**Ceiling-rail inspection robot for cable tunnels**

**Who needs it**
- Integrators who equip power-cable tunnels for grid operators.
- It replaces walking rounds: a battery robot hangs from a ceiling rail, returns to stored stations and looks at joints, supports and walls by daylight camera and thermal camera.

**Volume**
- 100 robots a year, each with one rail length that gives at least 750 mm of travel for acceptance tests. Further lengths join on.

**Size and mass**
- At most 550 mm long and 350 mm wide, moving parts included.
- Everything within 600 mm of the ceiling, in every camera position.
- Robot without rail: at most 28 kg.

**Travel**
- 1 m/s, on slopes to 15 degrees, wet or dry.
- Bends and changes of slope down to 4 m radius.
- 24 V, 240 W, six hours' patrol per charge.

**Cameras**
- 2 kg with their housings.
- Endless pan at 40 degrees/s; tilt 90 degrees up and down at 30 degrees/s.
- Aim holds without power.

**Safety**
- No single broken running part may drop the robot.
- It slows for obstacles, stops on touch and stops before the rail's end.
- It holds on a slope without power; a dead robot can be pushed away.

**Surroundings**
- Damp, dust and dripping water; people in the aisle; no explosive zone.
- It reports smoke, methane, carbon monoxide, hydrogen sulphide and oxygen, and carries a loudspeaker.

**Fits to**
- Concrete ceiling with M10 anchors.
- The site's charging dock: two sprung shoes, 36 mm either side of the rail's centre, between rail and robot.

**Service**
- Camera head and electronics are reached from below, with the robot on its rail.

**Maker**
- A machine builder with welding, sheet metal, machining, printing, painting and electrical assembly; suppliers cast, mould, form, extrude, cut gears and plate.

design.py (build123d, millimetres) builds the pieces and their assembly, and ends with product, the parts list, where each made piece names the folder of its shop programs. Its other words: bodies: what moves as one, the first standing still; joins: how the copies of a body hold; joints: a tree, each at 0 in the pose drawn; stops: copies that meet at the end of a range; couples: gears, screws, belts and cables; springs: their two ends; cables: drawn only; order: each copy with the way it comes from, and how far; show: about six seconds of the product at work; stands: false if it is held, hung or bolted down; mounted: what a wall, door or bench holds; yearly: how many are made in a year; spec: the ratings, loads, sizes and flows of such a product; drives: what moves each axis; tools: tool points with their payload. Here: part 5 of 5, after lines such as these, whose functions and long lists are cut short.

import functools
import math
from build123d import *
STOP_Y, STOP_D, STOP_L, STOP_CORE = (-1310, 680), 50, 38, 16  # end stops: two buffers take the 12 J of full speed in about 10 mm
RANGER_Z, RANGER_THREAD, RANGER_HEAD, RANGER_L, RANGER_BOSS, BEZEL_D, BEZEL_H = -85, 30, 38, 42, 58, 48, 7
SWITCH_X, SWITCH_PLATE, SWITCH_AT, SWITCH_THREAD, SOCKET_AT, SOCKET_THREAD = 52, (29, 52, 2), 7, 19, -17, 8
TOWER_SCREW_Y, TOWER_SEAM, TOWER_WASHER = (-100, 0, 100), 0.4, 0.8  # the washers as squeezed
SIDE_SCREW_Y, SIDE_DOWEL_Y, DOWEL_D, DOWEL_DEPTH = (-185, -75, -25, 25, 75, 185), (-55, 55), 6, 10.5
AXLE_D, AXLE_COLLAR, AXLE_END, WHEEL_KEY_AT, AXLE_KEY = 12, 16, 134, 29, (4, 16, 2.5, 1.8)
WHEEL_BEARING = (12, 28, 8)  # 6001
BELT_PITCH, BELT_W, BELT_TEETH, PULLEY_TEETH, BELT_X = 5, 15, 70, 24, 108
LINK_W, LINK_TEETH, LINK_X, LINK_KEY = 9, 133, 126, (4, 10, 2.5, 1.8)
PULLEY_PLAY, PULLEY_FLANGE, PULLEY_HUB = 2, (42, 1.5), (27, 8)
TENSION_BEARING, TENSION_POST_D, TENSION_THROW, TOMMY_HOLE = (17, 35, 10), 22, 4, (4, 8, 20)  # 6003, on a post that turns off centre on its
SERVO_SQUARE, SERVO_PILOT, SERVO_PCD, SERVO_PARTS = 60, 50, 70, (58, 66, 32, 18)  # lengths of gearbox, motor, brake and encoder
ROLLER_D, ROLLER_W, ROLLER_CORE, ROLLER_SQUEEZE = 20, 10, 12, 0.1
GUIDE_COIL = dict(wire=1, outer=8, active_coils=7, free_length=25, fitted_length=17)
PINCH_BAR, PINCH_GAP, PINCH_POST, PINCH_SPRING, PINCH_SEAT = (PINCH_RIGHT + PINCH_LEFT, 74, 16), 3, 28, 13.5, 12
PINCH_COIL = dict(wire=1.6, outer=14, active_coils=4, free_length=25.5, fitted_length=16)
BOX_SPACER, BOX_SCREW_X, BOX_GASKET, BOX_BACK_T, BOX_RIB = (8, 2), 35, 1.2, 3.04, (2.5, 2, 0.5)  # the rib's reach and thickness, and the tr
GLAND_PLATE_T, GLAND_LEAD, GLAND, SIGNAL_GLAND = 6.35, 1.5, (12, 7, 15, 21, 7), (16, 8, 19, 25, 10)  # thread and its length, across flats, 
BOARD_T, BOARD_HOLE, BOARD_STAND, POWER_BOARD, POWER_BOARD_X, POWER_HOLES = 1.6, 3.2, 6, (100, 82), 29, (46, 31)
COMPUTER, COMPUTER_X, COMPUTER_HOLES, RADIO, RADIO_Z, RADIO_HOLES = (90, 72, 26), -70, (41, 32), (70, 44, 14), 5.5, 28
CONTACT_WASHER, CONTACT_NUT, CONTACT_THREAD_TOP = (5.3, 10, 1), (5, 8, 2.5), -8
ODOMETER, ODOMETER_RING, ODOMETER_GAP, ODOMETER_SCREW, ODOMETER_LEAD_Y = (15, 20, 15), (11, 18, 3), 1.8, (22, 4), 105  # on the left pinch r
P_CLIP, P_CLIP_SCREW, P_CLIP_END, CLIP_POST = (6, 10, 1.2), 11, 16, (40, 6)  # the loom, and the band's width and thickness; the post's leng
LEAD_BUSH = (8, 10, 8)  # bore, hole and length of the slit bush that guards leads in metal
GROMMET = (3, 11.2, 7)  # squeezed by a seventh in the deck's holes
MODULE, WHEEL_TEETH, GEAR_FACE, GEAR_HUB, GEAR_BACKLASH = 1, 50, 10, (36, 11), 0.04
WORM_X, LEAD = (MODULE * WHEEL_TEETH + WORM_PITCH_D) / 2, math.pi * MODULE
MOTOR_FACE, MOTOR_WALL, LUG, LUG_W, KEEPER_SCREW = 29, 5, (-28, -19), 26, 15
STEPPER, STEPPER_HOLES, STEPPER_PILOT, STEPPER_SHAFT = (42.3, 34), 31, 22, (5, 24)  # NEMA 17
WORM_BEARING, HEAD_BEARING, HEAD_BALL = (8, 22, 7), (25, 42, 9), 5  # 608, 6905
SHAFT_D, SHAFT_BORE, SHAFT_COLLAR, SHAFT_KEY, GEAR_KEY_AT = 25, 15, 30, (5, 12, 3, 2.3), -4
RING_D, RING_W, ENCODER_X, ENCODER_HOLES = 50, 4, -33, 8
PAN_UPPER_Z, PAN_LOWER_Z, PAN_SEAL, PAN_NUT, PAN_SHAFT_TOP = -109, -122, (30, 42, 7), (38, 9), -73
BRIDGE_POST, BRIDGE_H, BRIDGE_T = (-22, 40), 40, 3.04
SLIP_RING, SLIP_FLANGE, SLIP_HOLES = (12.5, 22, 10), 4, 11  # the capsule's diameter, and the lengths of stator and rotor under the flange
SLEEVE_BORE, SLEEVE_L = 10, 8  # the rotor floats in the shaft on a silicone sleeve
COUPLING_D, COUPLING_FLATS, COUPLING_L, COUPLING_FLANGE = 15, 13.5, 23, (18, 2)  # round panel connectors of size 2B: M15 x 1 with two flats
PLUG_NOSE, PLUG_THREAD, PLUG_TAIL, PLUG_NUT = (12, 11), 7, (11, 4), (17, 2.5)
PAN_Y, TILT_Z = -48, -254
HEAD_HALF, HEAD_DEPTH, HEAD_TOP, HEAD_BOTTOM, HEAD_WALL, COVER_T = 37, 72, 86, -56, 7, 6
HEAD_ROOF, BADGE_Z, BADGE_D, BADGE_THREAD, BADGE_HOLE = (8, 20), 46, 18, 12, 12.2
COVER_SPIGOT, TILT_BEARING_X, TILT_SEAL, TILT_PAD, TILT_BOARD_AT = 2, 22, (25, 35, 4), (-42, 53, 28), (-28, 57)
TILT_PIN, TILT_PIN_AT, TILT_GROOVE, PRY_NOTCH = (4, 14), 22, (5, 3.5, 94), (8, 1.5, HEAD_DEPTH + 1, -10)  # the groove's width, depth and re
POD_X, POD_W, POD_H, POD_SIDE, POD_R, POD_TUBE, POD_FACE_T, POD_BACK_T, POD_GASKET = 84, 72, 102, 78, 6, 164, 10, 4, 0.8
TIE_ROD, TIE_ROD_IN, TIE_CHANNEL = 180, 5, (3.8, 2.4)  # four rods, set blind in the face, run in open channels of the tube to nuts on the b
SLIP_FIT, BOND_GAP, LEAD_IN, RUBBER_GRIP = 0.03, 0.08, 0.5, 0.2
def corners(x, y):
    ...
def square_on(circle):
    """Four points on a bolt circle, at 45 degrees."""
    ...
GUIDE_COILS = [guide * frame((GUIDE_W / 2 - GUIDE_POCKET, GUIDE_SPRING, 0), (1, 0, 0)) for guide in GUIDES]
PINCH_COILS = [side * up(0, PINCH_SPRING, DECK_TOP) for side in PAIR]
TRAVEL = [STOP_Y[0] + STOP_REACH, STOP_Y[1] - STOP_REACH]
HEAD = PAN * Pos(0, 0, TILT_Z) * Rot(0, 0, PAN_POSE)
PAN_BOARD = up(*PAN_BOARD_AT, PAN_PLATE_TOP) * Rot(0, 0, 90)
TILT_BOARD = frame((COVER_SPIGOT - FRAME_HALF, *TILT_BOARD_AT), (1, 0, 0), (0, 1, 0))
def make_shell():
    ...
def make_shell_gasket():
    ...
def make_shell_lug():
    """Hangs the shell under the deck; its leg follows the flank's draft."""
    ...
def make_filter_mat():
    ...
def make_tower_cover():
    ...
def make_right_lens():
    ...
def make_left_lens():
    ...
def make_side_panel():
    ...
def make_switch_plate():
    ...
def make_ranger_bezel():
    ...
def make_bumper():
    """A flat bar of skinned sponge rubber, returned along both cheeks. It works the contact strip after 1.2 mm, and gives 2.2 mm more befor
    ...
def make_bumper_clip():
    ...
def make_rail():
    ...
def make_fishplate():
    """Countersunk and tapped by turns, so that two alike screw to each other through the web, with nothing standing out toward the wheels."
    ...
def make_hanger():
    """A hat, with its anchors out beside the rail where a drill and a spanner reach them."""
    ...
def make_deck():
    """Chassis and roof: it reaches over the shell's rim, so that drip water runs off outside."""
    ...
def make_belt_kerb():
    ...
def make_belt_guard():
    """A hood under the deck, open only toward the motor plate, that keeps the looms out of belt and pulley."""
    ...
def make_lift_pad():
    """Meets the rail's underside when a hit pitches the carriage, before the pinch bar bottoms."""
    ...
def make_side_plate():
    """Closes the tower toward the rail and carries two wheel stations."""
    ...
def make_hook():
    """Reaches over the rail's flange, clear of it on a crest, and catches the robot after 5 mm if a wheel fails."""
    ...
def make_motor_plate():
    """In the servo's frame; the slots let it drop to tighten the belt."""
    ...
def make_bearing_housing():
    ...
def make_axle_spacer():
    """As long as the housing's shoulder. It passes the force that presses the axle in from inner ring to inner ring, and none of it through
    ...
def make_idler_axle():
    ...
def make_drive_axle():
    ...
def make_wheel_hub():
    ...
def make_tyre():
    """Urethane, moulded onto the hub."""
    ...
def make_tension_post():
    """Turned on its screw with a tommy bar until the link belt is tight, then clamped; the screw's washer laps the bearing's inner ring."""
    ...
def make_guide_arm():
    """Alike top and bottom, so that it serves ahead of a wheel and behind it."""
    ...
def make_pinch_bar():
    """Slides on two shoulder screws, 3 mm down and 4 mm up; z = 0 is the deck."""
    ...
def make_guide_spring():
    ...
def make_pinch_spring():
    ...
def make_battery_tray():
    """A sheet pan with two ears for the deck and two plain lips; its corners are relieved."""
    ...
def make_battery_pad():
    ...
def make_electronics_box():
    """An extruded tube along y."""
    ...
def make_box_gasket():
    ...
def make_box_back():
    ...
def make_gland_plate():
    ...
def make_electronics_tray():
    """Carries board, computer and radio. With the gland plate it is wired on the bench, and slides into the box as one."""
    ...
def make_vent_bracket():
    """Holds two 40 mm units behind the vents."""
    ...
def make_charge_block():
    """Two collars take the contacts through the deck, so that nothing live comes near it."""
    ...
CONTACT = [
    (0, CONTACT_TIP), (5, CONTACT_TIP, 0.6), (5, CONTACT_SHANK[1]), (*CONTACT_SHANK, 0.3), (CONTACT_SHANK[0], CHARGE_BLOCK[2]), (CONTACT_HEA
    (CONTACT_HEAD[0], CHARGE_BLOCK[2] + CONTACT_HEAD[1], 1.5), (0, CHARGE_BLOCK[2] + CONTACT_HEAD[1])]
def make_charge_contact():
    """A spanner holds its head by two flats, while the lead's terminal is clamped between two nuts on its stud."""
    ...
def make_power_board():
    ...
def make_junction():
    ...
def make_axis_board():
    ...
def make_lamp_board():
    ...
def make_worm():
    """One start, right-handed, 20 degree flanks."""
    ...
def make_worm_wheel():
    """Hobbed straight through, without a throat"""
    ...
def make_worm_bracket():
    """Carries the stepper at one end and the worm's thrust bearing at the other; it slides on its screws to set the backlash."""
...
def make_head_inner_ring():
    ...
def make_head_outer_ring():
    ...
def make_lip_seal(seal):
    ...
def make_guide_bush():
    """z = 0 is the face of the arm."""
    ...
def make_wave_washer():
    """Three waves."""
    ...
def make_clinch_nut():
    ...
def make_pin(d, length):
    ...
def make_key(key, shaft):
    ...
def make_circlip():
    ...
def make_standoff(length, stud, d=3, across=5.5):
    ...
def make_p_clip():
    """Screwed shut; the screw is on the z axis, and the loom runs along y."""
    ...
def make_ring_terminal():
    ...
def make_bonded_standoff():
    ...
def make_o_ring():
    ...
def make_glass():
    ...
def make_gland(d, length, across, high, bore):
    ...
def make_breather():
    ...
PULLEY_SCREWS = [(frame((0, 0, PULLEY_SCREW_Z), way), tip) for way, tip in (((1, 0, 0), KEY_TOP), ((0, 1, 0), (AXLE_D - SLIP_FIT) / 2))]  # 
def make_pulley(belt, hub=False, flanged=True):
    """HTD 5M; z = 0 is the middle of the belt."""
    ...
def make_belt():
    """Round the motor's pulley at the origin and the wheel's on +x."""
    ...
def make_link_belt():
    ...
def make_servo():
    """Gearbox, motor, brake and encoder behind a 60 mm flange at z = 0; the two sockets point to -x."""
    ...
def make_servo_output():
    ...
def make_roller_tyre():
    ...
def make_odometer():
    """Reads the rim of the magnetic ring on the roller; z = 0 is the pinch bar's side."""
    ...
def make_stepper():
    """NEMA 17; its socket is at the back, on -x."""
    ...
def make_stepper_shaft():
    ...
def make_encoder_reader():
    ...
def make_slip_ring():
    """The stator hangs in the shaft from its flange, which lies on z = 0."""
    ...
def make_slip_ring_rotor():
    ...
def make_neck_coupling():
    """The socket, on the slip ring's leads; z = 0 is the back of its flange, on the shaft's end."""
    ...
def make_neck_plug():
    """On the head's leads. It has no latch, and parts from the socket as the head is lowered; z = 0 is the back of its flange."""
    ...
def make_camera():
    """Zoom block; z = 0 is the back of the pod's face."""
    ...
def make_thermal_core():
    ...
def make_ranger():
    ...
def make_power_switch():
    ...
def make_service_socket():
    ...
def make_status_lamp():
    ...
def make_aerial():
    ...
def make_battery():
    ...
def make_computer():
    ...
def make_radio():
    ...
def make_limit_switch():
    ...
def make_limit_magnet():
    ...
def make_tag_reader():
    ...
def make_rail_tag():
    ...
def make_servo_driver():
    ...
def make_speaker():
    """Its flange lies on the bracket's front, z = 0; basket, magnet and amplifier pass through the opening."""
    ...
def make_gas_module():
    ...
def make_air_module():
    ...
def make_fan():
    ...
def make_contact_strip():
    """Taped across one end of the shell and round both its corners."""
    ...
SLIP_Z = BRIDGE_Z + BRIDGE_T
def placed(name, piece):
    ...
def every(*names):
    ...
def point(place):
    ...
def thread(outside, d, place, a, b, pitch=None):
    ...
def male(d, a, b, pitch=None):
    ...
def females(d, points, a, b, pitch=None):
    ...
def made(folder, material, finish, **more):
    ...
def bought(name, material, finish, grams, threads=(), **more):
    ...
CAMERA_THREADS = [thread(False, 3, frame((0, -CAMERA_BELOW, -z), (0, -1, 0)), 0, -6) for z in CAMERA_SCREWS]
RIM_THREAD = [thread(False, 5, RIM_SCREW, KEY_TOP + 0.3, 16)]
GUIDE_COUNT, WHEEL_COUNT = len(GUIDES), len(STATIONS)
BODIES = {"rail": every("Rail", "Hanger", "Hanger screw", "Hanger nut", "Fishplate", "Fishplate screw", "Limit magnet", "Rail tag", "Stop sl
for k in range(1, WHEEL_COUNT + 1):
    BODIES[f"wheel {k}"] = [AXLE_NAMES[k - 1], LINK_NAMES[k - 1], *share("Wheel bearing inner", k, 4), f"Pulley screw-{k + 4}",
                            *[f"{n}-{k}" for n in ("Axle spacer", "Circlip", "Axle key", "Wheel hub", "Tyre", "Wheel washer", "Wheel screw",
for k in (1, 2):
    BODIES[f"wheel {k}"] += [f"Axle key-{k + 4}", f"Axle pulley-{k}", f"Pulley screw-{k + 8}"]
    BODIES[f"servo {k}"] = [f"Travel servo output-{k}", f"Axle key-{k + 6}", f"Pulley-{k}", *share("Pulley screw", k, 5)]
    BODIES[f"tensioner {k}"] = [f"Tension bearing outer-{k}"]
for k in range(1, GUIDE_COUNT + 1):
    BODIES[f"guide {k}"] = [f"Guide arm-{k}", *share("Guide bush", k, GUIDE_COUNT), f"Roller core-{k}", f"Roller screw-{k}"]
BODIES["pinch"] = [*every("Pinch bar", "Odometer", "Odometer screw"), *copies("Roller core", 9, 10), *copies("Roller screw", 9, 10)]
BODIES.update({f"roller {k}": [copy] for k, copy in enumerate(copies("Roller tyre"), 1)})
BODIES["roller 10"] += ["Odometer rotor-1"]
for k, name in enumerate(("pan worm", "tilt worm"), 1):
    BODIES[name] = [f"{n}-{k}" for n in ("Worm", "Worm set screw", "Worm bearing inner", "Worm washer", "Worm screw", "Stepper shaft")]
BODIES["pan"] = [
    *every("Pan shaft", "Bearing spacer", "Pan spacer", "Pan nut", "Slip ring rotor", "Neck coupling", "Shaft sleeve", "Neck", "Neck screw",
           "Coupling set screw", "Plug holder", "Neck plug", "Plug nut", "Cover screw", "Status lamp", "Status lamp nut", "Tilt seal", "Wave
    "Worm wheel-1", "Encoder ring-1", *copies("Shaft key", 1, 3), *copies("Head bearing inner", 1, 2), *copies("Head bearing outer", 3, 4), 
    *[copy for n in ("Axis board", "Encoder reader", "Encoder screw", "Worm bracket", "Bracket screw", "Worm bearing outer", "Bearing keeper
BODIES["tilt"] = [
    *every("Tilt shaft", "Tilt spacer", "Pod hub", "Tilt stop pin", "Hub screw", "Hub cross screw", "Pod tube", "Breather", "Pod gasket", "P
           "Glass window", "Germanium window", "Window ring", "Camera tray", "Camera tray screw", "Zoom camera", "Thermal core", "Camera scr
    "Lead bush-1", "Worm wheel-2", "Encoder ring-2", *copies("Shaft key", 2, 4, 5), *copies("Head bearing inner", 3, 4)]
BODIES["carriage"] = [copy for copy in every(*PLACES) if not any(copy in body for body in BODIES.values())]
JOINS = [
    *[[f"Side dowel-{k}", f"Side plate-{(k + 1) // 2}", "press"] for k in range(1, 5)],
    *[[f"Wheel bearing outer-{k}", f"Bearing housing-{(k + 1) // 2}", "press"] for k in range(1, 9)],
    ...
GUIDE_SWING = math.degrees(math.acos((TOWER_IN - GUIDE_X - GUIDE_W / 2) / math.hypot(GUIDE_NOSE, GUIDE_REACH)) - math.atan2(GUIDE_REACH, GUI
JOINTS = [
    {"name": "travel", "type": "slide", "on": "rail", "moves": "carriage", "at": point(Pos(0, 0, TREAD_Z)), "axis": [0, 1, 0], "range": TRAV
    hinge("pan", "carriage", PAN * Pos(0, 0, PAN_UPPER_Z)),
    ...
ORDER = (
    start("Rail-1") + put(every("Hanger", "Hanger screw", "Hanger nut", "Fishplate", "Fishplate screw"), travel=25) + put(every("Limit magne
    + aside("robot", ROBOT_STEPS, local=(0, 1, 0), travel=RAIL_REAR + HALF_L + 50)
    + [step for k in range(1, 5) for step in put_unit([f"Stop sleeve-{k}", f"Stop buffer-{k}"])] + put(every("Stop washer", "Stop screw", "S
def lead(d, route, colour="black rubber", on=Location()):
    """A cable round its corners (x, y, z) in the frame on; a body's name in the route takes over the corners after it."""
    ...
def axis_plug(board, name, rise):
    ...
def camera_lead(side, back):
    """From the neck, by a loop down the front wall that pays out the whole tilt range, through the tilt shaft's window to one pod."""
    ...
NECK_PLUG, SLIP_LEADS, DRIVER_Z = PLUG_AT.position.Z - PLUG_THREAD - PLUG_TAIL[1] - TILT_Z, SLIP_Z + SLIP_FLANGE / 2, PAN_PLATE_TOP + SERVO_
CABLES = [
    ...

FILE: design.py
    lead(3.5, [(0, PAN_Y - 9, SLIP_LEADS), (0, PAN_Y - 24, SLIP_LEADS), (-45, PAN_Y - 24, SLIP_LEADS), (-80, PAN_Y, -76), *axis_plug(PAN_BOARD, "onward", 32)], "grey plastic"),
    lead(6, ["pan", (0, PAN_Y, SLIP_Z - sum(SLIP_RING[1:])), (0, PAN_Y, NECK_Z + COUPLING_L)], "grey plastic"),
    lead(4, ["pan", (0, 3, NECK_PLUG), (0, 3, 45), (9, -38, 43), *axis_plug(TILT_BOARD, "supply", 30)], "grey plastic", HEAD),
    lead(3, ["pan", (-5.5, WORM_X - STEPPER[0] / 2 - 4, MOTOR_FACE + STEPPER[1] - 7), *axis_plug(TILT_BOARD, "motor", 15)], "red plastic", HEAD),
    lead(3, ["pan", (-10, ENCODER_X, 12), *axis_plug(TILT_BOARD, "encoder", 11.5)], "green plastic", HEAD),
    lead(3, ["pan", (0, 14 - HEAD_DEPTH, BADGE_Z), (3, -43, BADGE_Z), *axis_plug(TILT_BOARD, "onward", 25)], "black plastic", HEAD),
    camera_lead(-1, 83),
    camera_lead(1, 76)]


if __name__ == "__main__":
    assembly = Compound(children=[
        *placed("Rail", make_rail()),  # Rail
        *placed("Hanger", make_hanger()),  # Hanger
        *placed("Hanger screw", make_cap_screw(6, 20)),  # Hanger screw
        *placed("Hanger nut", make_lock_nut(6)),  # Hanger nut
        *placed("Fishplate", make_fishplate()),  # Fishplate
        *placed("Fishplate screw", make_countersunk_screw(6, 16)),  # Fishplate screw
        *placed("Limit magnet", make_limit_magnet()),  # Limit magnet
        *placed("Rail tag", make_rail_tag()),  # Rail tag
        *placed("Stop sleeve", make_ring(10.5, STOP_CORE, STOP_L, 0.3)),  # Stop sleeve
        *placed("Stop buffer", make_ring(STOP_CORE, STOP_D, STOP_L - 2, 2)),  # Stop buffer
        *placed("Stop washer", make_ring(10.5, 20, 2)),  # Stop washer
        *placed("Stop screw", make_cap_screw(10, 100)),  # Stop screw
        *placed("Stop nut", make_lock_nut(10)),  # Stop nut
        *placed("Deck", make_deck()),  # Deck
        *placed("Deck grommet", make_ring(*GROMMET, 0.3)),  # Deck grommet
        *placed("Belt kerb", make_belt_kerb()),  # Belt kerb
        *placed("Belt guard", make_belt_guard()),  # Belt guard
        *placed("Guard screw", make_button_screw(4, 10)),  # Guard screw
        *placed("Cable clip post", make_standoff(*CLIP_POST, 4, 7)),  # Cable clip post
        *placed("Cable clip", make_p_clip()),  # Cable clip
        *placed("Cable clip screw", make_button_screw(4, 8)),  # Cable clip screw
        *placed("Lift pad", make_lift_pad()),  # Lift pad
        *placed("Lift pad screw", make_cap_screw(4, 16)),  # Lift pad screw
        *placed("Side plate", make_side_plate()),  # Side plate
        *placed("Side dowel", make_pin(DOWEL_D, 16)),  # Side dowel
        *placed("Side screw", make_countersunk_screw(5, 20)),  # Side screw
        *placed("Hook", make_hook()),  # Hook
        *placed("Hook screw", make_button_screw(5, 12)),  # Hook screw
        *placed("Bearing housing", make_bearing_housing()),  # Bearing housing
        *placed("Housing screw", make_cap_screw(4, 16)),  # Housing screw
        *placed("Wheel bearing outer", make_outer_ring(WHEEL_BEARING)),  # Wheel bearing outer
        *placed("Wheel bearing inner", make_inner_ring(WHEEL_BEARING)),  # Wheel bearing inner
        *placed("Axle spacer", make_axle_spacer()),  # Axle spacer
        *placed("Drive axle", make_drive_axle()),  # Drive axle
        *placed("Idler axle", make_idler_axle()),  # Idler axle
        *placed("Circlip", make_circlip()),  # Circlip
        *placed("Axle key", make_key(AXLE_KEY, AXLE_D)),  # Axle key
        *placed("Wheel hub", make_wheel_hub()),  # Wheel hub
        *placed("Tyre", make_tyre()),  # Tyre
        *placed("Wheel washer", make_ring(5.3, 15, 1.2)),  # Wheel washer
        *placed("Wheel screw", make_button_screw(5, 10)),  # Wheel screw
        *placed("Motor plate", make_motor_plate()),  # Motor plate
        *placed("Motor plate screw", make_cap_screw(5, 16)),  # Motor plate screw
        *placed("Travel servo", make_servo()),  # Travel servo
        *placed("Travel servo output", make_servo_output()),  # Travel servo output
        *placed("Servo screw", make_button_screw(5, 16)),  # Servo screw
        *placed("Pulley", make_pulley(BELT_W, hub=True)),  # Pulley
        *placed("Axle pulley", make_pulley(BELT_W)),  # Axle pulley
        *placed("Pulley screw", make_set_screw(5, 5)),  # Pulley screw
        *placed("Belt", make_belt()),  # Belt
        *placed("Link key", make_key(LINK_KEY, AXLE_D)),  # Link key
        *placed("Link pulley", make_pulley(LINK_W)),  # Link pulley
        *placed("Plain link pulley", make_pulley(LINK_W, flanged=False)),  # Plain link pulley
        *placed("Link belt", make_link_belt()),  # Link belt
        *placed("Tension post", make_tension_post()),  # Tension post
        *placed("Tension bearing outer", make_outer_ring(TENSION_BEARING)),  # Tension bearing outer
        *placed("Tension bearing inner", make_inner_ring(TENSION_BEARING)),  # Tension bearing inner
        *placed("Tension washer", make_ring(5.3, 15, 1.2)),  # Tension washer
        *placed("Tension screw", make_cap_screw(5, 55)),  # Tension screw
        *placed("Odometer", make_odometer()),  # Odometer
        *placed("Odometer rotor", make_ring(*ODOMETER_RING, 0.3)),  # Odometer rotor
        *placed("Odometer screw", make_cap_screw(3, 20)),  # Odometer screw
        *placed("Guide arm", make_guide_arm()),  # Guide arm
        *placed("Guide bush", make_guide_bush()),  # Guide bush
        *placed("Guide pivot", make_shoulder_screw(20)),  # Guide pivot
        *placed("Guide spring", make_guide_spring()),  # Guide spring
        *placed("Guide adjuster", make_set_screw(10, 8)),  # Guide adjuster
        *placed("Pinch bar", make_pinch_bar()),  # Pinch bar
        *placed("Pinch post", make_shoulder_screw(16)),  # Pinch post
        *placed("Pinch spring", make_pinch_spring()),  # Pinch spring
        *placed("Roller core", make_ring(5, 9, ROLLER_CORE, 0.3)),  # Roller core
        *placed("Roller tyre", make_roller_tyre()),  # Roller tyre
        *placed("Roller screw", make_button_screw(5, 20)),  # Roller screw
        *placed("Battery", make_battery()),  # Battery
        *placed("Battery pad", make_battery_pad()),  # Battery pad
        *placed("Battery tray", make_battery_tray()),  # Battery tray
        *placed("Tray screw", make_button_screw(4, 8)),  # Tray screw
        *placed("Electronics box", make_electronics_box()),  # Electronics box
        *placed("Box gasket", make_box_gasket()),  # Box gasket
        *placed("Box back", make_box_back()),  # Box back
        *placed("Gland plate", make_gland_plate()),  # Gland plate
        *placed("Box end screw", make_button_screw(4, 16)),  # Box end screw
        *placed("Box spacer", make_ring(4.3, *BOX_SPACER)),  # Box spacer
        *placed("Box screw", make_countersunk_screw(4, 16)),  # Box screw
        *placed("Gland", make_gland(*GLAND)),  # Gland
        *placed("Signal gland", make_gland(*SIGNAL_GLAND)),  # Signal gland
        *placed("Electronics tray", make_electronics_tray()),  # Electronics tray
        *placed("Electronics tray screw", make_button_screw(3, 8)),  # Electronics tray screw
        *placed("Power board", make_power_board()),  # Power board
        *placed("Board standoff", make_standoff(BOARD_STAND, 4)),  # Board standoff

        *placed("Shell standoff", make_bonded_standoff()),  # Shell standoff
        *placed("Board screw", make_button_screw(3, 5)),  # Board screw
        *placed("Computer", make_computer()),  # Computer
        *placed("Computer screw", make_cap_screw(3, 30)),  # Computer screw
        *placed("Radio", make_radio()),  # Radio
        *placed("Radio screw", make_button_screw(3, 8)),  # Radio screw
        *placed("Aerial", make_aerial()),  # Aerial
        *placed("Aerial nut", make_nut(6, 10, 3.2)),  # Aerial nut
        *placed("Vent bracket", make_vent_bracket()),  # Vent bracket
        *placed("Vent bracket screw", make_button_screw(4, 8)),  # Vent bracket screw
        *placed("Speaker", make_speaker()),  # Speaker
        *placed("Gas module", make_gas_module()),  # Gas module
        *placed("Air module", make_air_module()),  # Air module
        *placed("Fan", make_fan()),  # Fan
        *placed("Speaker screw", make_button_screw(3, 8)),  # Speaker screw
        *placed("Vent unit screw", make_button_screw(3, 16)),  # Vent unit screw
        *placed("Vent unit nut", make_lock_nut(3)),  # Vent unit nut
        *placed("Junction", make_junction()),  # Junction
        *placed("Limit switch", make_limit_switch()),  # Limit switch
        *placed("Limit switch screw", make_button_screw(4, 12)),  # Limit switch screw
        *placed("Tag reader", make_tag_reader()),  # Tag reader
        *placed("Reader screw", make_button_screw(4, 10)),  # Reader screw
        *placed("Charge block", make_charge_block()),  # Charge block
        *placed("Charge block screw", make_cap_screw(4, 12)),  # Charge block screw
        *placed("Charge contact", make_charge_contact()),  # Charge contact
        *placed("Contact washer", make_ring(*CONTACT_WASHER)),  # Contact washer
        *placed("Contact thin nut", make_nut(*CONTACT_NUT)),  # Contact thin nut
        *placed("Ring terminal", make_ring_terminal()),  # Ring terminal
        *placed("Contact nut", make_lock_nut(5)),  # Contact nut
        *placed("Pillar", make_pillar()),  # Pillar
        *placed("Pillar top screw", make_countersunk_screw(6, 20)),  # Pillar top screw
        *placed("Pillar foot screw", make_button_screw(6, 16)),  # Pillar foot screw
        *placed("Pan plate", make_pan_plate()),  # Pan plate
        *placed("Servo driver", make_servo_driver()),  # Servo driver
        *placed("Driver screw", make_button_screw(4, 6)),  # Driver screw
        *placed("Axis board", make_axis_board()),  # Axis board
        *placed("Pan base", make_pan_base()),  # Pan base
        *placed("Pan base screw", make_button_screw(6, 12)),  # Pan base screw
        *placed("Head bearing outer", make_head_outer_ring()),  # Head bearing outer
        *placed("Head bearing inner", make_head_inner_ring()),  # Head bearing inner
        *placed("Pan seal", make_lip_seal(PAN_SEAL)),  # Pan seal
        *placed("Pan shaft", make_pan_shaft()),  # Pan shaft
        *placed("Bearing spacer", make_bearing_spacer()),  # Bearing spacer
        *placed("Pan spacer", make_pan_spacer()),  # Pan spacer
        *placed("Pan nut", make_slotted_nut(SHAFT_D, *PAN_NUT)),  # Pan nut
        *placed("Shaft key", make_key(SHAFT_KEY, SHAFT_D)),  # Shaft key
        *placed("Worm wheel", make_worm_wheel()),  # Worm wheel
        *placed("Encoder ring", make_ring(GEAR_HUB[0] + BOND_GAP, RING_D, RING_W, 0.3)),  # Encoder ring
        *placed("Encoder reader", make_encoder_reader()),  # Encoder reader
        *placed("Encoder screw", make_cap_screw(3, 22)),  # Encoder screw
        *placed("Worm bracket", make_worm_bracket()),  # Worm bracket
        *placed("Bracket screw", make_cap_screw(4, 12)),  # Bracket screw
        *placed("Worm", make_worm()),  # Worm
        *placed("Worm set screw", make_set_screw(3, 4)),  # Worm set screw
        *placed("Worm bearing outer", make_outer_ring(WORM_BEARING)),  # Worm bearing outer
        *placed("Worm bearing inner", make_inner_ring(WORM_BEARING)),  # Worm bearing inner
        *placed("Worm washer", make_ring(4.3, 12, 1)),  # Worm washer
        *placed("Worm screw", make_cap_screw(4, 8)),  # Worm screw
        *placed("Bearing keeper", make_bearing_keeper()),  # Bearing keeper
        *placed("Keeper screw", make_button_screw(3, 8)),  # Keeper screw
        *placed("Stepper", make_stepper()),  # Stepper
        *placed("Stepper shaft", make_stepper_shaft()),  # Stepper shaft
        *placed("Stepper screw", make_cap_screw(3, 8)),  # Stepper screw
        *placed("Bridge standoff", make_standoff(BRIDGE_H, 6)),  # Bridge standoff
        *placed("Slip ring bridge", make_slip_ring_bridge()),  # Slip ring bridge
        *placed("Bridge screw", make_button_screw(3, 8)),  # Bridge screw
        *placed("Slip ring", make_slip_ring()),  # Slip ring
        *placed("Slip ring rotor", make_slip_ring_rotor()),  # Slip ring rotor
        *placed("Neck coupling", make_neck_coupling()),  # Neck coupling
        *placed("Coupling set screw", make_set_screw(4, 5)),  # Coupling set screw
        *placed("Plug holder", make_plug_holder()),  # Plug holder
        *placed("Neck plug", make_neck_plug()),  # Neck plug
        *placed("Plug nut", make_nut(COUPLING_D, *PLUG_NUT)),  # Plug nut
        *placed("Shaft sleeve", make_ring(SLEEVE_BORE - RUBBER_GRIP, SHAFT_BORE + RUBBER_GRIP, SLEEVE_L, 0.3)),  # Shaft sleeve
        *placed("Shell gasket", make_shell_gasket()),  # Shell gasket
        *placed("Shell lug", make_shell_lug()),  # Shell lug
        *placed("Lug screw", make_button_screw(4, 8)),  # Lug screw
        *placed("Lug nut", make_clinch_nut()),  # Lug nut
        *placed("Shell", make_shell()),  # Shell
        *placed("Shell washer", make_ring(4, 9, TOWER_WASHER + 0.2)),  # Shell washer
        *placed("Shell screw", make_button_screw(4, 10)),  # Shell screw
        *placed("Filter mat", make_filter_mat()),  # Filter mat
        *placed("Right lens", make_right_lens()),  # Right lens
        *placed("Left lens", make_left_lens()),  # Left lens
        *placed("Lens screw", make_tapping_screw()),  # Lens screw
        *placed("Lamp board", make_lamp_board()),  # Lamp board
        *placed("Lamp screw", make_tapping_screw()),  # Lamp screw
        *placed("Side panel", make_side_panel()),  # Side panel
        *placed("Ranger bezel", make_ranger_bezel()),  # Ranger bezel
        *placed("Ranger", make_ranger()),  # Ranger
        *placed("Ranger nut", make_slotted_nut(RANGER_THREAD, 40, 6)),  # Ranger nut
        *placed("Switch plate", make_switch_plate()),  # Switch plate
        *placed("Power switch", make_power_switch()),  # Power switch
        *placed("Switch nut", make_nut(SWITCH_THREAD, 22, 2.5)),  # Switch nut
        *placed("Service socket", make_service_socket()),  # Service socket
        *placed("Socket nut", make_nut(SOCKET_THREAD, 11, 2.5)),  # Socket nut
        *placed("Contact strip", make_contact_strip()),  # Contact strip
        *placed("Bumper", make_bumper()),  # Bumper
        *placed("Bumper clip", make_bumper_clip()),  # Bumper clip
        *placed("Clip screw", make_button_screw(3, 10)),  # Clip screw
        *placed("Clip nut", make_lock_nut(3)),  # Clip nut
        *placed("Tower cover", make_tower_cover()),  # Tower cover
        *placed("Tower washer", make_ring(4, 9, TOWER_WASHER + 0.2)),  # Tower washer
        *placed("Tower screw", make_button_screw(4, 10)),  # Tower screw
        *placed("Neck", make_neck()),  # Neck
        *placed("Neck screw", make_cap_screw(4, 16)),  # Neck screw
        *placed("Neck cross screw", make_cap_screw(5, 12)),  # Neck cross screw
        *placed("Head frame", make_head_frame()),  # Head frame
        *placed("Drive cover", make_drive_cover()),  # Drive cover
        *placed("Plain cover", make_plain_cover()),  # Plain cover
        *placed("Cover screw", make_button_screw(3, 12)),  # Cover screw
        *placed("Status lamp", make_status_lamp()),  # Status lamp
        *placed("Status lamp nut", make_nut(BADGE_THREAD, 15, 2.5)),  # Status lamp nut
        *placed("Tilt seal", make_lip_seal(TILT_SEAL)),  # Tilt seal
        *placed("Wave washer", make_wave_washer()),  # Wave washer
        *placed("Tilt shaft", make_tilt_shaft()),  # Tilt shaft
        *placed("Lead bush", make_ring(LEAD_BUSH[0], LEAD_BUSH[1] - BOND_GAP, LEAD_BUSH[2], 0.3)),  # Lead bush
        *placed("Tilt spacer", make_tilt_spacer()),  # Tilt spacer
        *placed("Pod hub", make_pod_hub()),  # Pod hub
        *placed("Tilt stop pin", make_pin(*TILT_PIN)),  # Tilt stop pin
        *placed("Hub screw", make_cap_screw(4, 12)),  # Hub screw
        *placed("Hub cross screw", make_cap_screw(4, 10)),  # Hub cross screw
        *placed("Pod tube", make_pod_tube()),  # Pod tube
        *placed("Breather", make_breather()),  # Breather
        *placed("Pod gasket", make_pod_gasket()),  # Pod gasket
        *placed("Pod face", make_pod_face()),  # Pod face
        *placed("Tie rod", make_tie_rod()),  # Tie rod
        *placed("Pod back", make_pod_back()),  # Pod back
        *placed("Tie rod nut", make_lock_nut(3)),  # Tie rod nut
        *placed("Window seal", make_o_ring()),  # Window seal
        *placed("Glass window", make_glass()),  # Glass window
        *placed("Germanium window", make_glass()),  # Germanium window
        *placed("Window ring", make_window_ring()),  # Window ring
        *placed("Camera tray", make_camera_tray()),  # Camera tray
        *placed("Camera tray screw", make_button_screw(3, 6)),  # Camera tray screw
        *placed("Zoom camera", make_camera()),  # Zoom camera
        *placed("Thermal core", make_thermal_core()),  # Thermal core
        *placed("Camera screw", make_button_screw(3, 6)),  # Camera screw
    ])

product = {
    "name": "Rail-hung tunnel inspection robot",
    "yearly": 100,
    "pieces": {
        "Rail": made("rail", "aluminium 6063-T6", "#77797c anodised aluminium"),
        "Hanger": made("hanger", "mild steel S235", "zinc steel"),
        "Deck": made("deck", "aluminium 6061-T6", "#7db8dc paint"),
        "Side plate": made("side_plate", "aluminium 6061-T6", "#3f8fd0 paint"),
        "Hook": made("hook", "mild steel S235", "zinc steel"),
        "Bearing housing": made("bearing_housing", "aluminium 6061-T6", "anodised aluminium"),
        "Drive axle": made("drive_axle", "alloy steel 42CrMo4", "nickel"),
        "Idler axle": made("idler_axle", "alloy steel 42CrMo4", "nickel"),
        "Wheel hub": made("wheel_hub", "aluminium 6061-T6", "aluminium"),
        "Tyre": made("tyre", "TPU", "#d8b860 plastic"),
        "Motor plate": made("motor_plate", "aluminium 6061-T6", "aluminium"),
        "Guide arm": made("guide_arm", "aluminium 6061-T6", "aluminium"),
        "Guide spring": made("guide_spring", "stainless steel 304", "stainless steel"),
        "Pinch bar": made("pinch_bar", "aluminium 6061-T6", "aluminium"),
        "Pinch spring": made("pinch_spring", "stainless steel 304", "stainless steel"),
        "Battery pad": made("battery_pad", "foam", "black rubber"),
        "Battery tray": made("battery_tray", "aluminium 5052-H32", "black paint"),
        "Electronics box": made("electronics_box", "aluminium 6063-T6", "aluminium"),
        "Box gasket": made("box_gasket", "rubber EPDM", "black rubber"),
        "Power board": made("power_board", "FR4", "green"),
        "Vent bracket": made("vent_bracket", "aluminium 5052-H32", "black paint"),
        "Charge block": made("charge_block", "acetal (POM)", "black plastic"),
        "Charge contact": made("charge_contact", "brass C360", "nickel", threads=[male(5, CONTACT_THREAD_TOP, CONTACT[0][1])]),
        "Pillar": made("pillar", "aluminium 6061-T6", "aluminium"),
        "Pan plate": made("pan_plate", "aluminium 6061-T6", "aluminium"),
        "Axis board": made("axis_board", "FR4", "green"),
        "Pan base": made("pan_base", "aluminium 6061-T6", "anodised aluminium"),
        "Pan shaft": made("pan_shaft", "stainless steel 303", "stainless steel", threads=[male(SHAFT_D, PAN_RELIEF[1] + PAN_RELIEF[2], PAN_SHAFT_TOP, 1.5)]),
        "Pan spacer": made("pan_spacer", "stainless steel 303", "stainless steel"),
        "Worm wheel": made("worm_wheel", "phosphor bronze", "bronze"),
        "Worm bracket": made("worm_bracket", "aluminium 6061-T6", "aluminium"),
        "Worm": made("worm", "alloy steel 42CrMo4", "blackened steel"),
        "Bearing keeper": made("bearing_keeper", "aluminium 5052-H32", "aluminium"),
        "Slip ring bridge": made("slip_ring_bridge", "aluminium 5052-H32", "aluminium"),
        "Shell": made("shell", "ABS", "#3f8fd0 paint"),
        "Right lens": made("right_lens", "PC", "#ff3a22 plastic"),
        "Left lens": made("left_lens", "PC", "#ff3a22 plastic"),
        "Lamp board": made("lamp_board", "FR4", "white"),
        "Side panel": made("side_panel", "acrylic", "#d9793c plastic"),
        "Ranger bezel": made("ranger_bezel", "acetal (POM)", "black plastic"),
        "Switch plate": made("switch_plate", "acrylic", "black plastic"),
        "Bumper": made("bumper", "foam", "black rubber"),  # moulded closed-cell EPDM sponge with a skin, 50 kPa at a quarter squeezed
        "Bumper clip": made("bumper_clip", "ASA", "black plastic"),
        "Tower cover": made("tower_cover", "ABS", "#3f8fd0 paint"),
        "Neck": made("neck", "aluminium 6061-T6", "#f2f3f4 paint"),
        "Head frame": made("head_frame", "aluminium 6061-T6", "#b9bcbe paint"),
        "Drive cover": made("drive_cover", "aluminium 6061-T6", "#b9bcbe paint"),
        "Plain cover": made("plain_cover", "aluminium 6061-T6", "#b9bcbe paint"),
        "Tilt shaft": made("tilt_shaft", "stainless steel 303", "stainless steel"),
        "Tilt spacer": made("tilt_spacer", "stainless steel 303", "stainless steel"),
        "Pod hub": made("pod_hub", "aluminium 6061-T6", "black anodised aluminium"),
        "Pod tube": made("pod_tube", "aluminium 6063-T6", "#b4b2a8 paint"),
        "Pod gasket": made("pod_gasket", "rubber EPDM", "black rubber"),
        "Pod face": made("pod_face", "aluminium 6061-T6", "#8d8f8c paint"),
        "Pod back": made("pod_back", "aluminium 6061-T6", "#8d8f8c paint"),
        "Window ring": made("window_ring", "acetal (POM)", "black plastic"),
        "Camera tray": made("camera_tray", "aluminium 5052-H32", "aluminium"),
        "Belt kerb": made("belt_kerb", "ASA", "black plastic"),
        "Lift pad": made("lift_pad", "acetal (POM)", "black plastic"),
        "Tension post": made("tension_post", "aluminium 6061-T6", "aluminium"),
        "Box back": made("box_back", "aluminium 5052-H32", "aluminium"),
        "Gland plate": made("gland_plate", "aluminium 6061-T6", "aluminium"),
        "Electronics tray": made("electronics_tray", "aluminium 5052-H32", "aluminium"),
        "Junction": made("junction", "FR4", "green"),
        "Bearing spacer": made("bearing_spacer", "stainless steel 303", "stainless steel"),
        "Shell lug": made("shell_lug", "aluminium 5052-H32", "aluminium"),
        "Filter mat": made("filter_mat", "foam", "black rubber"),  # open-cell, 20 pores to the inch
        "Axle spacer": made("axle_spacer", "aluminium 6061-T6", "aluminium"),
        "Belt guard": made("belt_guard", "ASA", "black plastic"),
        "Plug holder": made("plug_holder", "aluminium 5052-H32", "aluminium"),
        "Fishplate": made("fishplate", "mild steel S235", "zinc steel"),
        "Fishplate screw": {"bought": "ISO10642 M6x16", "finish": "stainless steel"},
        "Hanger screw": {"bought": "ISO4762 M6x20", "finish": "stainless steel"},
        "Hanger nut": {"bought": "ISO7040 M6"},
        "Limit magnet": bought("ferrite bar magnet 150 x 10 x 5, magnetised across its width", "ferrite", "black steel", 36),
        "Rail tag": bought("on-metal RFID tag 13.56 MHz, 25 x 9 x 3, IP68", "PPS-GF40", "black plastic", 2),
        "Guard screw": {"bought": "ISO7380 M4x10", "finish": "stainless steel"},
        "Cable clip post": bought("hexagon standoff M4 x 40, male-female, stud 6", "brass C360", "nickel", 14, [male(4, 0, -CLIP_POST[1]), *females(4, [(0, 0)], CLIP_POST[0], CLIP_POST[0] - 7)]),
        "Cable clip": bought("nylon loop clamp for a 6 mm loom, band 10 x 1.2, for an M4 screw", "PA6", "black plastic", 0.65),
        "Cable clip screw": {"bought": "ISO7380 M4x8", "finish": "stainless steel"},
        "Deck grommet": bought("slit silicone cable seal for a 3 mm lead in a 10 mm hole, 7 long", "silicone", "black rubber", 0.7),
        "Lift pad screw": {"bought": "ISO4762 M4x16", "finish": "stainless steel"},
        "Stop sleeve": bought("cellular polyurethane buffer 50 x 36 on a steel sleeve 16 x 10.5 x 38", "mild steel S235", "zinc steel", 34),
        "Stop buffer": bought("cellular polyurethane buffer 50 x 36 on a steel sleeve 16 x 10.5 x 38", "polyurethane foam", "black rubber", 35),
        "Stop washer": {"bought": "ISO7089 M10"},
        "Stop screw": {"bought": "ISO4762 M10x100", "finish": "zinc steel"},
        "Stop nut": {"bought": "ISO7040 M10"},
        "Side dowel": {"bought": "ISO2338 6x16"},
        "Side screw": {"bought": "ISO10642 M5x20", "finish": "stainless steel"},
        "Hook screw": {"bought": "ISO7380 M5x12", "finish": "stainless steel"},
        "Housing screw": {"bought": "ISO4762 M4x16", "finish": "stainless steel"},
        "Wheel bearing outer": {"bought": "BEARING 6001"},
        "Wheel bearing inner": {"bought": "BEARING 6001"},
        "Circlip": bought("shaft circlip DIN 471 12 x 1, groove 11.5 x 1.1", "spring steel", "blackened spring steel", 0.5, flexible=True),
        "Axle key": bought("parallel key DIN 6885 A 4 x 4 x 16", "steel C45", "steel", 1.9),
        "Wheel washer": bought("large washer ISO 7093 M5, A2", "stainless steel 304", "stainless steel", 1.4),
        "Wheel screw": {"bought": "ISO7380 M5x10", "finish": "stainless steel"},
        "Motor plate screw": {"bought": "ISO4762 M5x16", "finish": "stainless steel"},
        "Travel servo": bought("brushless servo gear motor 24 V 100 W 3200 rpm, 10:1 planetary gearbox, 0.4 N m spring brake, encoder", "aluminium", "black paint", 1850, females(5, square_on(SERVO_PCD), 0, -10)),
        "Travel servo output": bought("brushless servo gear motor 24 V 100 W 3200 rpm, 10:1 planetary gearbox, 0.4 N m spring brake, encoder", "alloy steel 42CrMo4", "steel", 50),
        "Servo screw": {"bought": "ISO7380 M5x16", "finish": "stainless steel"},
        "Pulley": bought("flanged pulley 24-5M-15, bore 12, keyway, two set screws", "aluminium 6061", "aluminium", 59, [thread(False, 5, screw, tip + 0.3, PULLEY_HUB[0] / 2) for screw, tip in PULLEY_SCREWS]),
        "Axle pulley": bought("flanged pulley 24-5M-15 without hub, bore 12, keyway, one set screw", "aluminium 6061", "aluminium", 48, RIM_THREAD),
        "Link pulley": bought("flanged pulley 24-5M-09 without hub, bore 12, keyway, one set screw", "aluminium 6061", "aluminium", 35, RIM_THREAD),
        "Plain link pulley": bought("pulley 24-5M-09 without flanges or hub, 14 wide, bore 12, keyway, one set screw", "aluminium 6061", "aluminium", 30, RIM_THREAD),
        "Pulley screw": {"bought": "ISO4026 M5x5"},
        "Belt": bought("timing belt round-tooth 5 mm, 15 wide, endless, 350 long, 70 teeth", "rubber", "black rubber", 18, flexible=True),
        "Link key": bought("parallel key DIN 6885 A 4 x 4 x 10", "steel C45", "steel", 1.1),
        "Link belt": bought("timing belt round-tooth 5 mm, 9 wide, endless, 665 long, 133 teeth", "rubber", "black rubber", 21, flexible=True),
        "Tension bearing outer": {"bought": "BEARING 6003"},
        "Tension bearing inner": {"bought": "BEARING 6003"},
        "Tension washer": bought("large washer ISO 7093 M5, A2", "stainless steel 304", "stainless steel", 1.4),
        "Tension screw": {"bought": "ISO4762 M5x55", "finish": "stainless steel"},
        "Odometer": bought("bearingless magnetic encoder: ring 11 x 18 x 3 of 12 poles and sealed reader, 5 V, counter with RS485", "PBT-GF30", "black plastic", 8),
        "Odometer rotor": bought("bearingless magnetic encoder: ring 11 x 18 x 3 of 12 poles and sealed reader, 5 V, counter with RS485", "ferrite", "black steel", 2),
        "Odometer screw": {"bought": "ISO4762 M3x20", "finish": "stainless steel"},
        "Guide bush": bought("flanged plain bush 6 x 8 x 6, flange 12, plastic", "filled pa6 with solid lubricant", "dark grey plastic", 0.28),
        "Guide pivot": bought("shoulder screw 6 x 20, M5, ISO 7379, A2", "stainless steel 304", "stainless steel", 8.2, [male(5, -2.4, -9.5)]),
        "Guide adjuster": {"bought": "ISO4026 M10x8", "finish": "stainless steel"},
        "Pinch post": bought("shoulder screw 6 x 16, M5, ISO 7379, A2", "stainless steel 304", "stainless steel", 7.3, [male(5, -2.4, -9.5)]),
        "Roller core": bought("polyurethane-tyred ball bearing roller 5 x 20 x 10", "bearing steel 100Cr6", "steel", 4),
        "Roller tyre": bought("polyurethane-tyred ball bearing roller 5 x 20 x 10", "TPU", "#d8b860 plastic", 7),
        "Roller screw": {"bought": "ISO7380 M5x20", "finish": "stainless steel"},
        "Battery": bought("lithium-ion battery pack 24 V 20 Ah, 7 cells in series, 30 A, with protection board, thermistor, and a charge port behind a diode, a 10 A fuse and the overcharge and temperature cut-off", "ABS", "dark blue plastic", 3100),
        "Tray screw": {"bought": "ISO7380 M4x8", "finish": "stainless steel"},
        "Box spacer": bought("aluminium round spacer M4 x 2, plain, outside 8", "aluminium 6061", "aluminium", 0.2),
        "Box screw": {"bought": "ISO10642 M4x16", "finish": "stainless steel"},
        "Box end screw": {"bought": "ISO7380 M4x16", "finish": "stainless steel"},
        "Gland": bought("nylon gland M12 x 1.5 with sealing ring, for cables of 3.5 to 7 mm, IP68", "PA6", "light grey plastic", 4, [male(GLAND[0], 0, -GLAND[1], GLAND_LEAD)]),
        "Signal gland": bought("nylon gland M16 x 1.5 with sealing ring and a four-hole seal, IP68", "PA6", "light grey plastic", 7, [male(SIGNAL_GLAND[0], 0, -SIGNAL_GLAND[1], GLAND_LEAD)]),
        "Electronics tray screw": {"bought": "ISO7380 M3x8", "finish": "stainless steel"},
        "Board standoff": bought("hexagon standoff M3 x 6, male-female, stud 4", "brass C360", "nickel", 1.1, [male(3, 0, -4), *females(3, [(0, 0)], BOARD_STAND, 1)]),
        "Shell standoff": bought("self-adhesive board standoff M3 x 6, foot 16", "PA6", "white plastic", 0.5, females(3, [(0, 0)], BOARD_STAND, 1)),
        "Board screw": {"bought": "ISO7380 M3x5", "finish": "stainless steel"},
        "Computer": bought("fanless embedded computer 12 V 8 W, three Ethernet ports, CAN, RS485, audio out, four inputs, watchdog and reset contacts, inertial sensor", "aluminium", "black paint", 280),
        "Computer screw": {"bought": "ISO4762 M3x30", "finish": "stainless steel"},
        "Radio": bought("Wi-Fi client radio 12 V 3 W, two aerial ports", "aluminium", "aluminium", 75, females(3, [(-RADIO_HOLES, 0), (RADIO_HOLES, 0)], 0, 8)),
        "Radio screw": {"bought": "ISO7380 M3x8", "finish": "stainless steel"},
        "Aerial": bought("bulkhead stub aerial 2.4 and 5 GHz, M6 stud, sealed foot", "TPU", "black rubber", 12, [male(6, 0, -14)]),
        "Aerial nut": {"bought": "ISO4035 M6"},
        "Vent bracket screw": {"bought": "ISO7380 M4x8", "finish": "stainless steel"},
        "Speaker": bought("framed loudspeaker 40 mm, 18 deep, 8 ohm, with built-in class-D amplifier, 5 V 1.6 W", "steel DC01", "black paint", 40),
        "Gas module": bought("gas sensor module CH4, CO, H2S, O2, 5 V 0.8 W, RS485", "PBT-GF30", "black plastic", 35),
        "Air module": bought("smoke, temperature and humidity module, 5 V 0.2 W, RS485", "PBT-GF30", "black plastic", 20),
        "Fan": bought("axial fan 40 x 40 x 10, 12 V 1 W, 11 m3/h", "PBT-GF30", "black plastic", 17),
        "Speaker screw": {"bought": "ISO7380 M3x8", "finish": "stainless steel"},
        "Vent unit screw": {"bought": "ISO7380 M3x16", "finish": "stainless steel"},
        "Vent unit nut": {"bought": "ISO10511 M3"},
        "Limit switch": bought("reed switch in a flat case 32 x 14 x 7, normally closed, opens at 3 mT, 30 V 0.5 A, IP67", "PBT-GF30", "black plastic", 8),
        "Limit switch screw": {"bought": "ISO7380 M4x12", "finish": "stainless steel"},
        "Tag reader": bought("RFID tag reader 13.56 MHz, flat case 40 x 25 x 10 with ears, 12 V 1 W, RS485", "PBT-GF30", "black plastic", 20),
        "Reader screw": {"bought": "ISO7380 M4x10", "finish": "stainless steel"},
        "Charge block screw": {"bought": "ISO4762 M4x12", "finish": "stainless steel"},
        "Contact washer": {"bought": "ISO7089 M5"},
        "Contact thin nut": bought("thin hexagon nut M5, brass", "brass C360", "nickel", 0.75, females(5, [(0, 0)], 0, CONTACT_NUT[2])),
        "Ring terminal": bought("insulated ring lug for an M5 stud and a 1.5 mm2 lead", "copper", "blue plastic", 0.76),
        "Contact nut": {"bought": "ISO7040 M5"},
        "Pillar top screw": {"bought": "ISO10642 M6x20", "finish": "stainless steel"},
        "Pillar foot screw": {"bought": "ISO7380 M6x16", "finish": "stainless steel"},
        "Servo driver": bought("servo driver 24 V, 6 A, 15 A peak, CAN, with enable input, and a brake output with its own supply pin and a release input", "aluminium", "black paint", 190),
        "Driver screw": {"bought": "ISO7380 M4x6", "finish": "stainless steel"},
        "Pan base screw": {"bought": "ISO7380 M6x12", "finish": "stainless steel"},
        "Head bearing outer": bought("ball bearing 6905-2RS, 25 x 42 x 9", "bearing steel 100Cr6", "steel", 29),
        "Head bearing inner": bought("ball bearing 6905-2RS, 25 x 42 x 9", "bearing steel 100Cr6", "steel", 13),
        "Pan seal": bought("rotary shaft seal 30 x 42 x 7, nbr", "rubber NBR", "black rubber", 9),
        "Pan nut": bought("bearing nut with locking screw KMK5, M25 x 1.5", "steel C45", "blackened steel", 36, females(SHAFT_D, [(0, 0)], 0, PAN_NUT[1], 1.5)),
        "Shaft key": bought("parallel key DIN 6885 A 5 x 5 x 12", "steel C45", "steel", 2.1),
        "Encoder ring": bought("absolute magnetic encoder ring 36 x 50 x 4 and reader, 14 bit, 5 V", "stainless steel 430", "black steel", 26),
        "Encoder reader": bought("absolute magnetic encoder ring 36 x 50 x 4 and reader, 14 bit, 5 V", "PBT-GF30", "black plastic", 10),
        "Encoder screw": {"bought": "ISO4762 M3x22", "finish": "stainless steel"},
        "Bracket screw": {"bought": "ISO4762 M4x12", "finish": "stainless steel"},
        "Worm set screw": {"bought": "ISO4026 M3x4"},
        "Worm bearing outer": {"bought": "BEARING 608"},
        "Worm bearing inner": {"bought": "BEARING 608"},
        "Worm washer": bought("large washer ISO 7093 M4, A2", "stainless steel 304", "stainless steel", 0.8),
        "Worm screw": {"bought": "ISO4762 M4x8", "finish": "stainless steel"},
        "Keeper screw": {"bought": "ISO7380 M3x8", "finish": "stainless steel"},
        "Stepper": bought("NEMA stepper motor 17, 42 x 34, D shaft 5, 0.26 N m, 1.3 A, with socket", "laminated steel", "black paint", 216, females(3, corners(STEPPER_HOLES / 2, STEPPER_HOLES / 2), 0, -4.5)),
        "Stepper shaft": bought("NEMA stepper motor 17, 42 x 34, D shaft 5, 0.26 N m, 1.3 A, with socket", "stainless steel 303", "steel", 4),
        "Stepper screw": {"bought": "ISO4762 M3x8", "finish": "stainless steel"},
        "Bridge standoff": bought("hexagon standoff M3 x 40, male-female, stud 6", "brass C360", "nickel", 9, [male(3, 0, -6), *females(3, [(0, 0)], BRIDGE_H, BRIDGE_H - 7)]),
        "Bridge screw": {"bought": "ISO7380 M3x8", "finish": "stainless steel"},
        "Slip ring": bought("capsule slip ring 12.5 mm, 18 ways, 2 A, Ethernet", "PC", "black plastic", 12),
        "Slip ring rotor": bought("capsule slip ring 12.5 mm, 18 ways, 2 A, Ethernet", "PC", "black plastic", 4),
        "Neck coupling": bought("keyed round panel socket, size 2B, 18 pins, 2 A, body 15 x 23 with two flats, flange 18", "brass C360", "nickel", 17),
        "Coupling set screw": {"bought": "ISO4026 M4x5", "finish": "stainless steel"},
        "Neck plug": bought("keyed round panel plug without latch, size 2B, M15 x 1, 18 pins, 2 A", "brass C360", "nickel", 15, [male(COUPLING_D, 0, -PLUG_THREAD, 1)]),
        "Plug nut": bought("hex lock nut M15x1, 17 across flats, 2.5 high", "brass C360", "nickel", 1.6, females(COUPLING_D, [(0, 0)], 0, PLUG_NUT[1], 1)),
        "Shaft sleeve": bought("slit silicone sleeve 10 x 15 x 8", "silicone", "black rubber", 1),
        "Shell gasket": bought("self-adhesive closed-cell EPDM foam tape 4 x 3, 1.4 m", "foam", "black rubber", 3),
        "Lug screw": {"bought": "ISO7380 M4x8", "finish": "stainless steel"},
        "Lug nut": {"bought": "CLINCH M4"},
        "Shell washer": bought("EPDM sealing washer 4 x 9 x 1, captive on its screw", "rubber EPDM", "black rubber", 0.1),
        "Shell screw": {"bought": "ISO7380 M4x10", "finish": "stainless steel"},
        "Lens screw": {"bought": "TAPPING 2.9x9.5", "finish": "blackened steel"},
        "Lamp screw": {"bought": "TAPPING 2.9x9.5"},
        "Ranger": bought("ultrasonic ranger M30 x 1.5, 0.2 to 4 m, 12 V 0.5 W, RS485", "PBT-GF30", "#ddd8c8 plastic", 70, [male(RANGER_THREAD, 0, -RANGER_L, 1.5)]),
        "Ranger nut": bought("ring nut M30 x 1.5, nylon", "PA6", "black plastic", 4, females(RANGER_THREAD, [(0, 0)], 0, 6, 1.5)),
        "Power switch": bought("lit latching push switch 19 mm, red, 24 V 3 A, IP65", "PC", "#e01818 plastic", 18, [male(SWITCH_THREAD, 0, -14, 1)]),
        "Switch nut": bought("hex lock nut M19x1, 22 across flats, 2.5 high", "brass C360", "nickel", 3, females(SWITCH_THREAD, [(0, 0)], 0, 2.5, 1)),
        "Service socket": bought("keyed M8 panel socket, 4 pins, 30 V 3 A, with cap", "brass C360", "nickel", 7, [male(SOCKET_THREAD, 0, -12, 0.5)]),
        "Socket nut": bought("panel nut M8 x 0.5", "brass C360", "nickel", 1, females(SOCKET_THREAD, [(0, 0)], 0, 2.5, 0.5)),
        "Contact strip": bought("self-adhesive safety contact strip 305 x 14 x 2, bends to a radius of 20, normally closed, 30 V 0.5 A", "PVC", "black plastic", 12),
        "Clip screw": {"bought": "ISO7380 M3x10"},
        "Clip nut": {"bought": "ISO10511 M3"},
        "Tower washer": bought("EPDM sealing washer 4 x 9 x 1, captive on its screw", "rubber EPDM", "black rubber", 0.1),
        "Tower screw": {"bought": "ISO7380 M4x10", "finish": "stainless steel"},
        "Neck screw": {"bought": "ISO4762 M4x16", "finish": "stainless steel"},
        "Neck cross screw": {"bought": "ISO4762 M5x12", "finish": "stainless steel"},
        "Cover screw": {"bought": "ISO7380 M3x12", "finish": "stainless steel"},
        "Status lamp": bought("LED pilot lamp M12 x 1, blue, 5 V 10 mA, IP67", "PC", "#1f3f66 plastic", 6, [male(BADGE_THREAD, 0, -13, 1)]),
        "Status lamp nut": bought("hex lock nut M12x1, 15 across flats, 2.5 high", "brass C360", "nickel", 1.7, females(BADGE_THREAD, [(0, 0)], 0, 2.5, 1)),
        "Tilt seal": bought("rotary shaft seal 25 x 35 x 4, nbr", "rubber NBR", "black rubber", 4),
        "Lead bush": bought("slit nylon cable bush 8 x 10 x 8", "PA6", "black plastic", 0.3),
        "Wave washer": bought("wave spring washer for bearing 6004, 41.6 x 35 x 0.5, 75 N", "spring steel", "blackened spring steel", 1.56, flexible=True),
        "Tilt stop pin": {"bought": "ISO2338 4x14"},
        "Hub screw": {"bought": "ISO4762 M4x12", "finish": "stainless steel"},
        "Hub cross screw": {"bought": "ISO4762 M4x10", "finish": "stainless steel"},
        "Breather": bought("membrane breather plug M5", "stainless steel 303", "dark grey steel", 1, [male(5, 0, -3)]),
        "Tie rod": bought("threaded stud DIN 976 M3 x 180, A2", "stainless steel 304", "stainless steel", 8, [male(3, TIE_ROD - TIE_ROD_IN, -TIE_ROD_IN)]),
        "Tie rod nut": {"bought": "ISO10511 M3", "finish": "stainless steel"},
        "Window seal": {"bought": "ORING 38x2"},
        "Glass window": bought("coated glass window 42 x 3", "glass", "#22242c glass", 10),
        "Germanium window": bought("coated germanium window 42 x 3", "germanium", "#26282a glass", 22),
        "Camera tray screw": {"bought": "ISO7380 M3x6", "finish": "stainless steel"},
        "Zoom camera": bought("zoom camera block 1080p, 20 x, 12 V 4 W", "aluminium", "black paint", 260, CAMERA_THREADS),
        "Thermal core": bought("uncooled thermal camera core 384 x 288, 19 mm lens, 12 V 2 W", "aluminium", "black paint", 170, CAMERA_THREADS),
        "Camera screw": {"bought": "ISO7380 M3x6", "finish": "stainless steel"},
    },
    "bodies": BODIES,
    "joins": JOINS,
    "joints": JOINTS,
    "stops": [
        {"joint": "travel", "at": TRAVEL[0], "between": ["Tyre-1", "Stop buffer-1"]},
        {"joint": "travel", "at": TRAVEL[1], "between": ["Tyre-3", "Stop buffer-3"]},
        {"joint": "pinch", "at": 0, "between": ["Roller tyre-9", "Rail-1"]},
        {"joint": "pinch", "at": -PINCH_GAP, "between": ["Pinch bar-1", "Deck-1"]},
        *[{"joint": f"guide {k}", "at": 0, "between": [f"Roller tyre-{k}", "Rail-1"]} for k in range(1, GUIDE_COUNT + 1)],
        *[{"joint": f"guide {k}", "at": GUIDE_SWING, "between": [f"Guide arm-{k}", f"Side plate-{(k + 3) // 4}"]} for k in range(1, GUIDE_COUNT + 1)]],
    "couples": [  # listed from each axis back to its motor; the power runs the other way
        *[{"follows": f"wheel {k}", "drive": "travel", "between": [f"Tyre-{k}", "Rail-1"], "friction": True} for k in (1, 2)],
        *[{"follows": f"wheel {k + 2}", "drive": f"wheel {k}", "between": [f"Plain link pulley-{k}", f"Link pulley-{k}"], "belt": f"Link belt-{k}"} for k in (1, 2)],
        *[{"follows": f"tensioner {k}", "drive": f"wheel {k}", "between": [f"Tension bearing outer-{k}", f"Link pulley-{k}"], "belt": f"Link belt-{k}", "crossed": True} for k in (1, 2)],
        *[{"follows": f"roller {k}", "drive": "travel", "ratio": way * 360 / (math.pi * ROLLER_D), "between": [f"Roller tyre-{k}", "Rail-1"], "friction": True}
          for k, way in enumerate([-1] * 4 + [1] * 4 + [-1, 1], 1)],
        *[{"follows": f"servo {k}", "drive": f"wheel {k}", "between": [f"Pulley-{k}", f"Axle pulley-{k}"], "belt": f"Belt-{k}"} for k in (1, 2)],
        *[{"follows": f"{axis} worm", "drive": axis, "ratio": -WHEEL_TEETH, "between": [f"Worm-{k}", f"Worm wheel-{k}"]} for k, axis in enumerate(("pan", "tilt"), 1)]],

    "springs": [
        *[{"copy": f"Guide spring-{k}", "from": [f"guide {k}", point(place)], "to": ["carriage", point(place * Pos(0, 0, GUIDE_COIL["fitted_length"]))]} for k, place in enumerate(GUIDE_COILS, 1)],
        *[{"copy": f"Pinch spring-{k}", "from": ["carriage", point(place)], "to": ["pinch", point(place * Pos(0, 0, PINCH_COIL["fitted_length"]))]} for k, place in enumerate(PINCH_COILS, 1)]],
    "drives": [
        # Two servos of 0.3 N m through 10:1 at 90%, on 60 mm wheels, give 180 N, and their brakes hold 260 N. All four tyres are driven and braked, so all
        # 400 N of weight and pinch count however they wear: at a friction of 0.5 they pass 200 N. A slope of 15 degrees takes 90 N.
        {"joint": "travel", "by": ["Travel servo-1", "Travel servo output-1"], "rated": 150, "peak": 180, "speed": 1000, "brake": True},  # both servos share it
        # Half the stepper's 0.26 N m, at most 0.2, through a greased 50:1 worm at 38%; its lead of 3.6 degrees locks itself.
        {"joint": "pan", "by": ["Stepper-1", "Stepper shaft-1"], "rated": 2.5, "peak": 3.8, "speed": 40},
        {"joint": "tilt", "by": ["Stepper-2", "Stepper shaft-2"], "rated": 2.5, "peak": 3.8, "speed": 30}],
    "tools": [{"on": "Tilt shaft-1", "at": point(HEAD * Pos(0, -POD_TUBE / 2 - POD_FACE_T, 0)), "payload_kg": 2}],
    "cables": CABLES,
    "order": ORDER,
    "show": [
        {"move": {"travel": -450}, "light": True, "seconds": 1.5},
        {"move": {"pan": 74, "tilt": 30}, "seconds": 1},
        {"move": {"tilt": -45}, "seconds": 0.8},
        {"move": {"pan": -106, "tilt": 60}, "seconds": 1.5},
        {"move": {"travel": 0, "pan": 0, "tilt": 0}, "seconds": 1.5}],
    "stands": False,
    "mounted": every("Hanger"),
    # The mass is an estimate: 25 kg for the robot, and 10 kg for this length of rail with its hangers and stops.
    "spec": {"grams": 35000, "volts": 24, "watts": 240, "run_hours": 6},
}
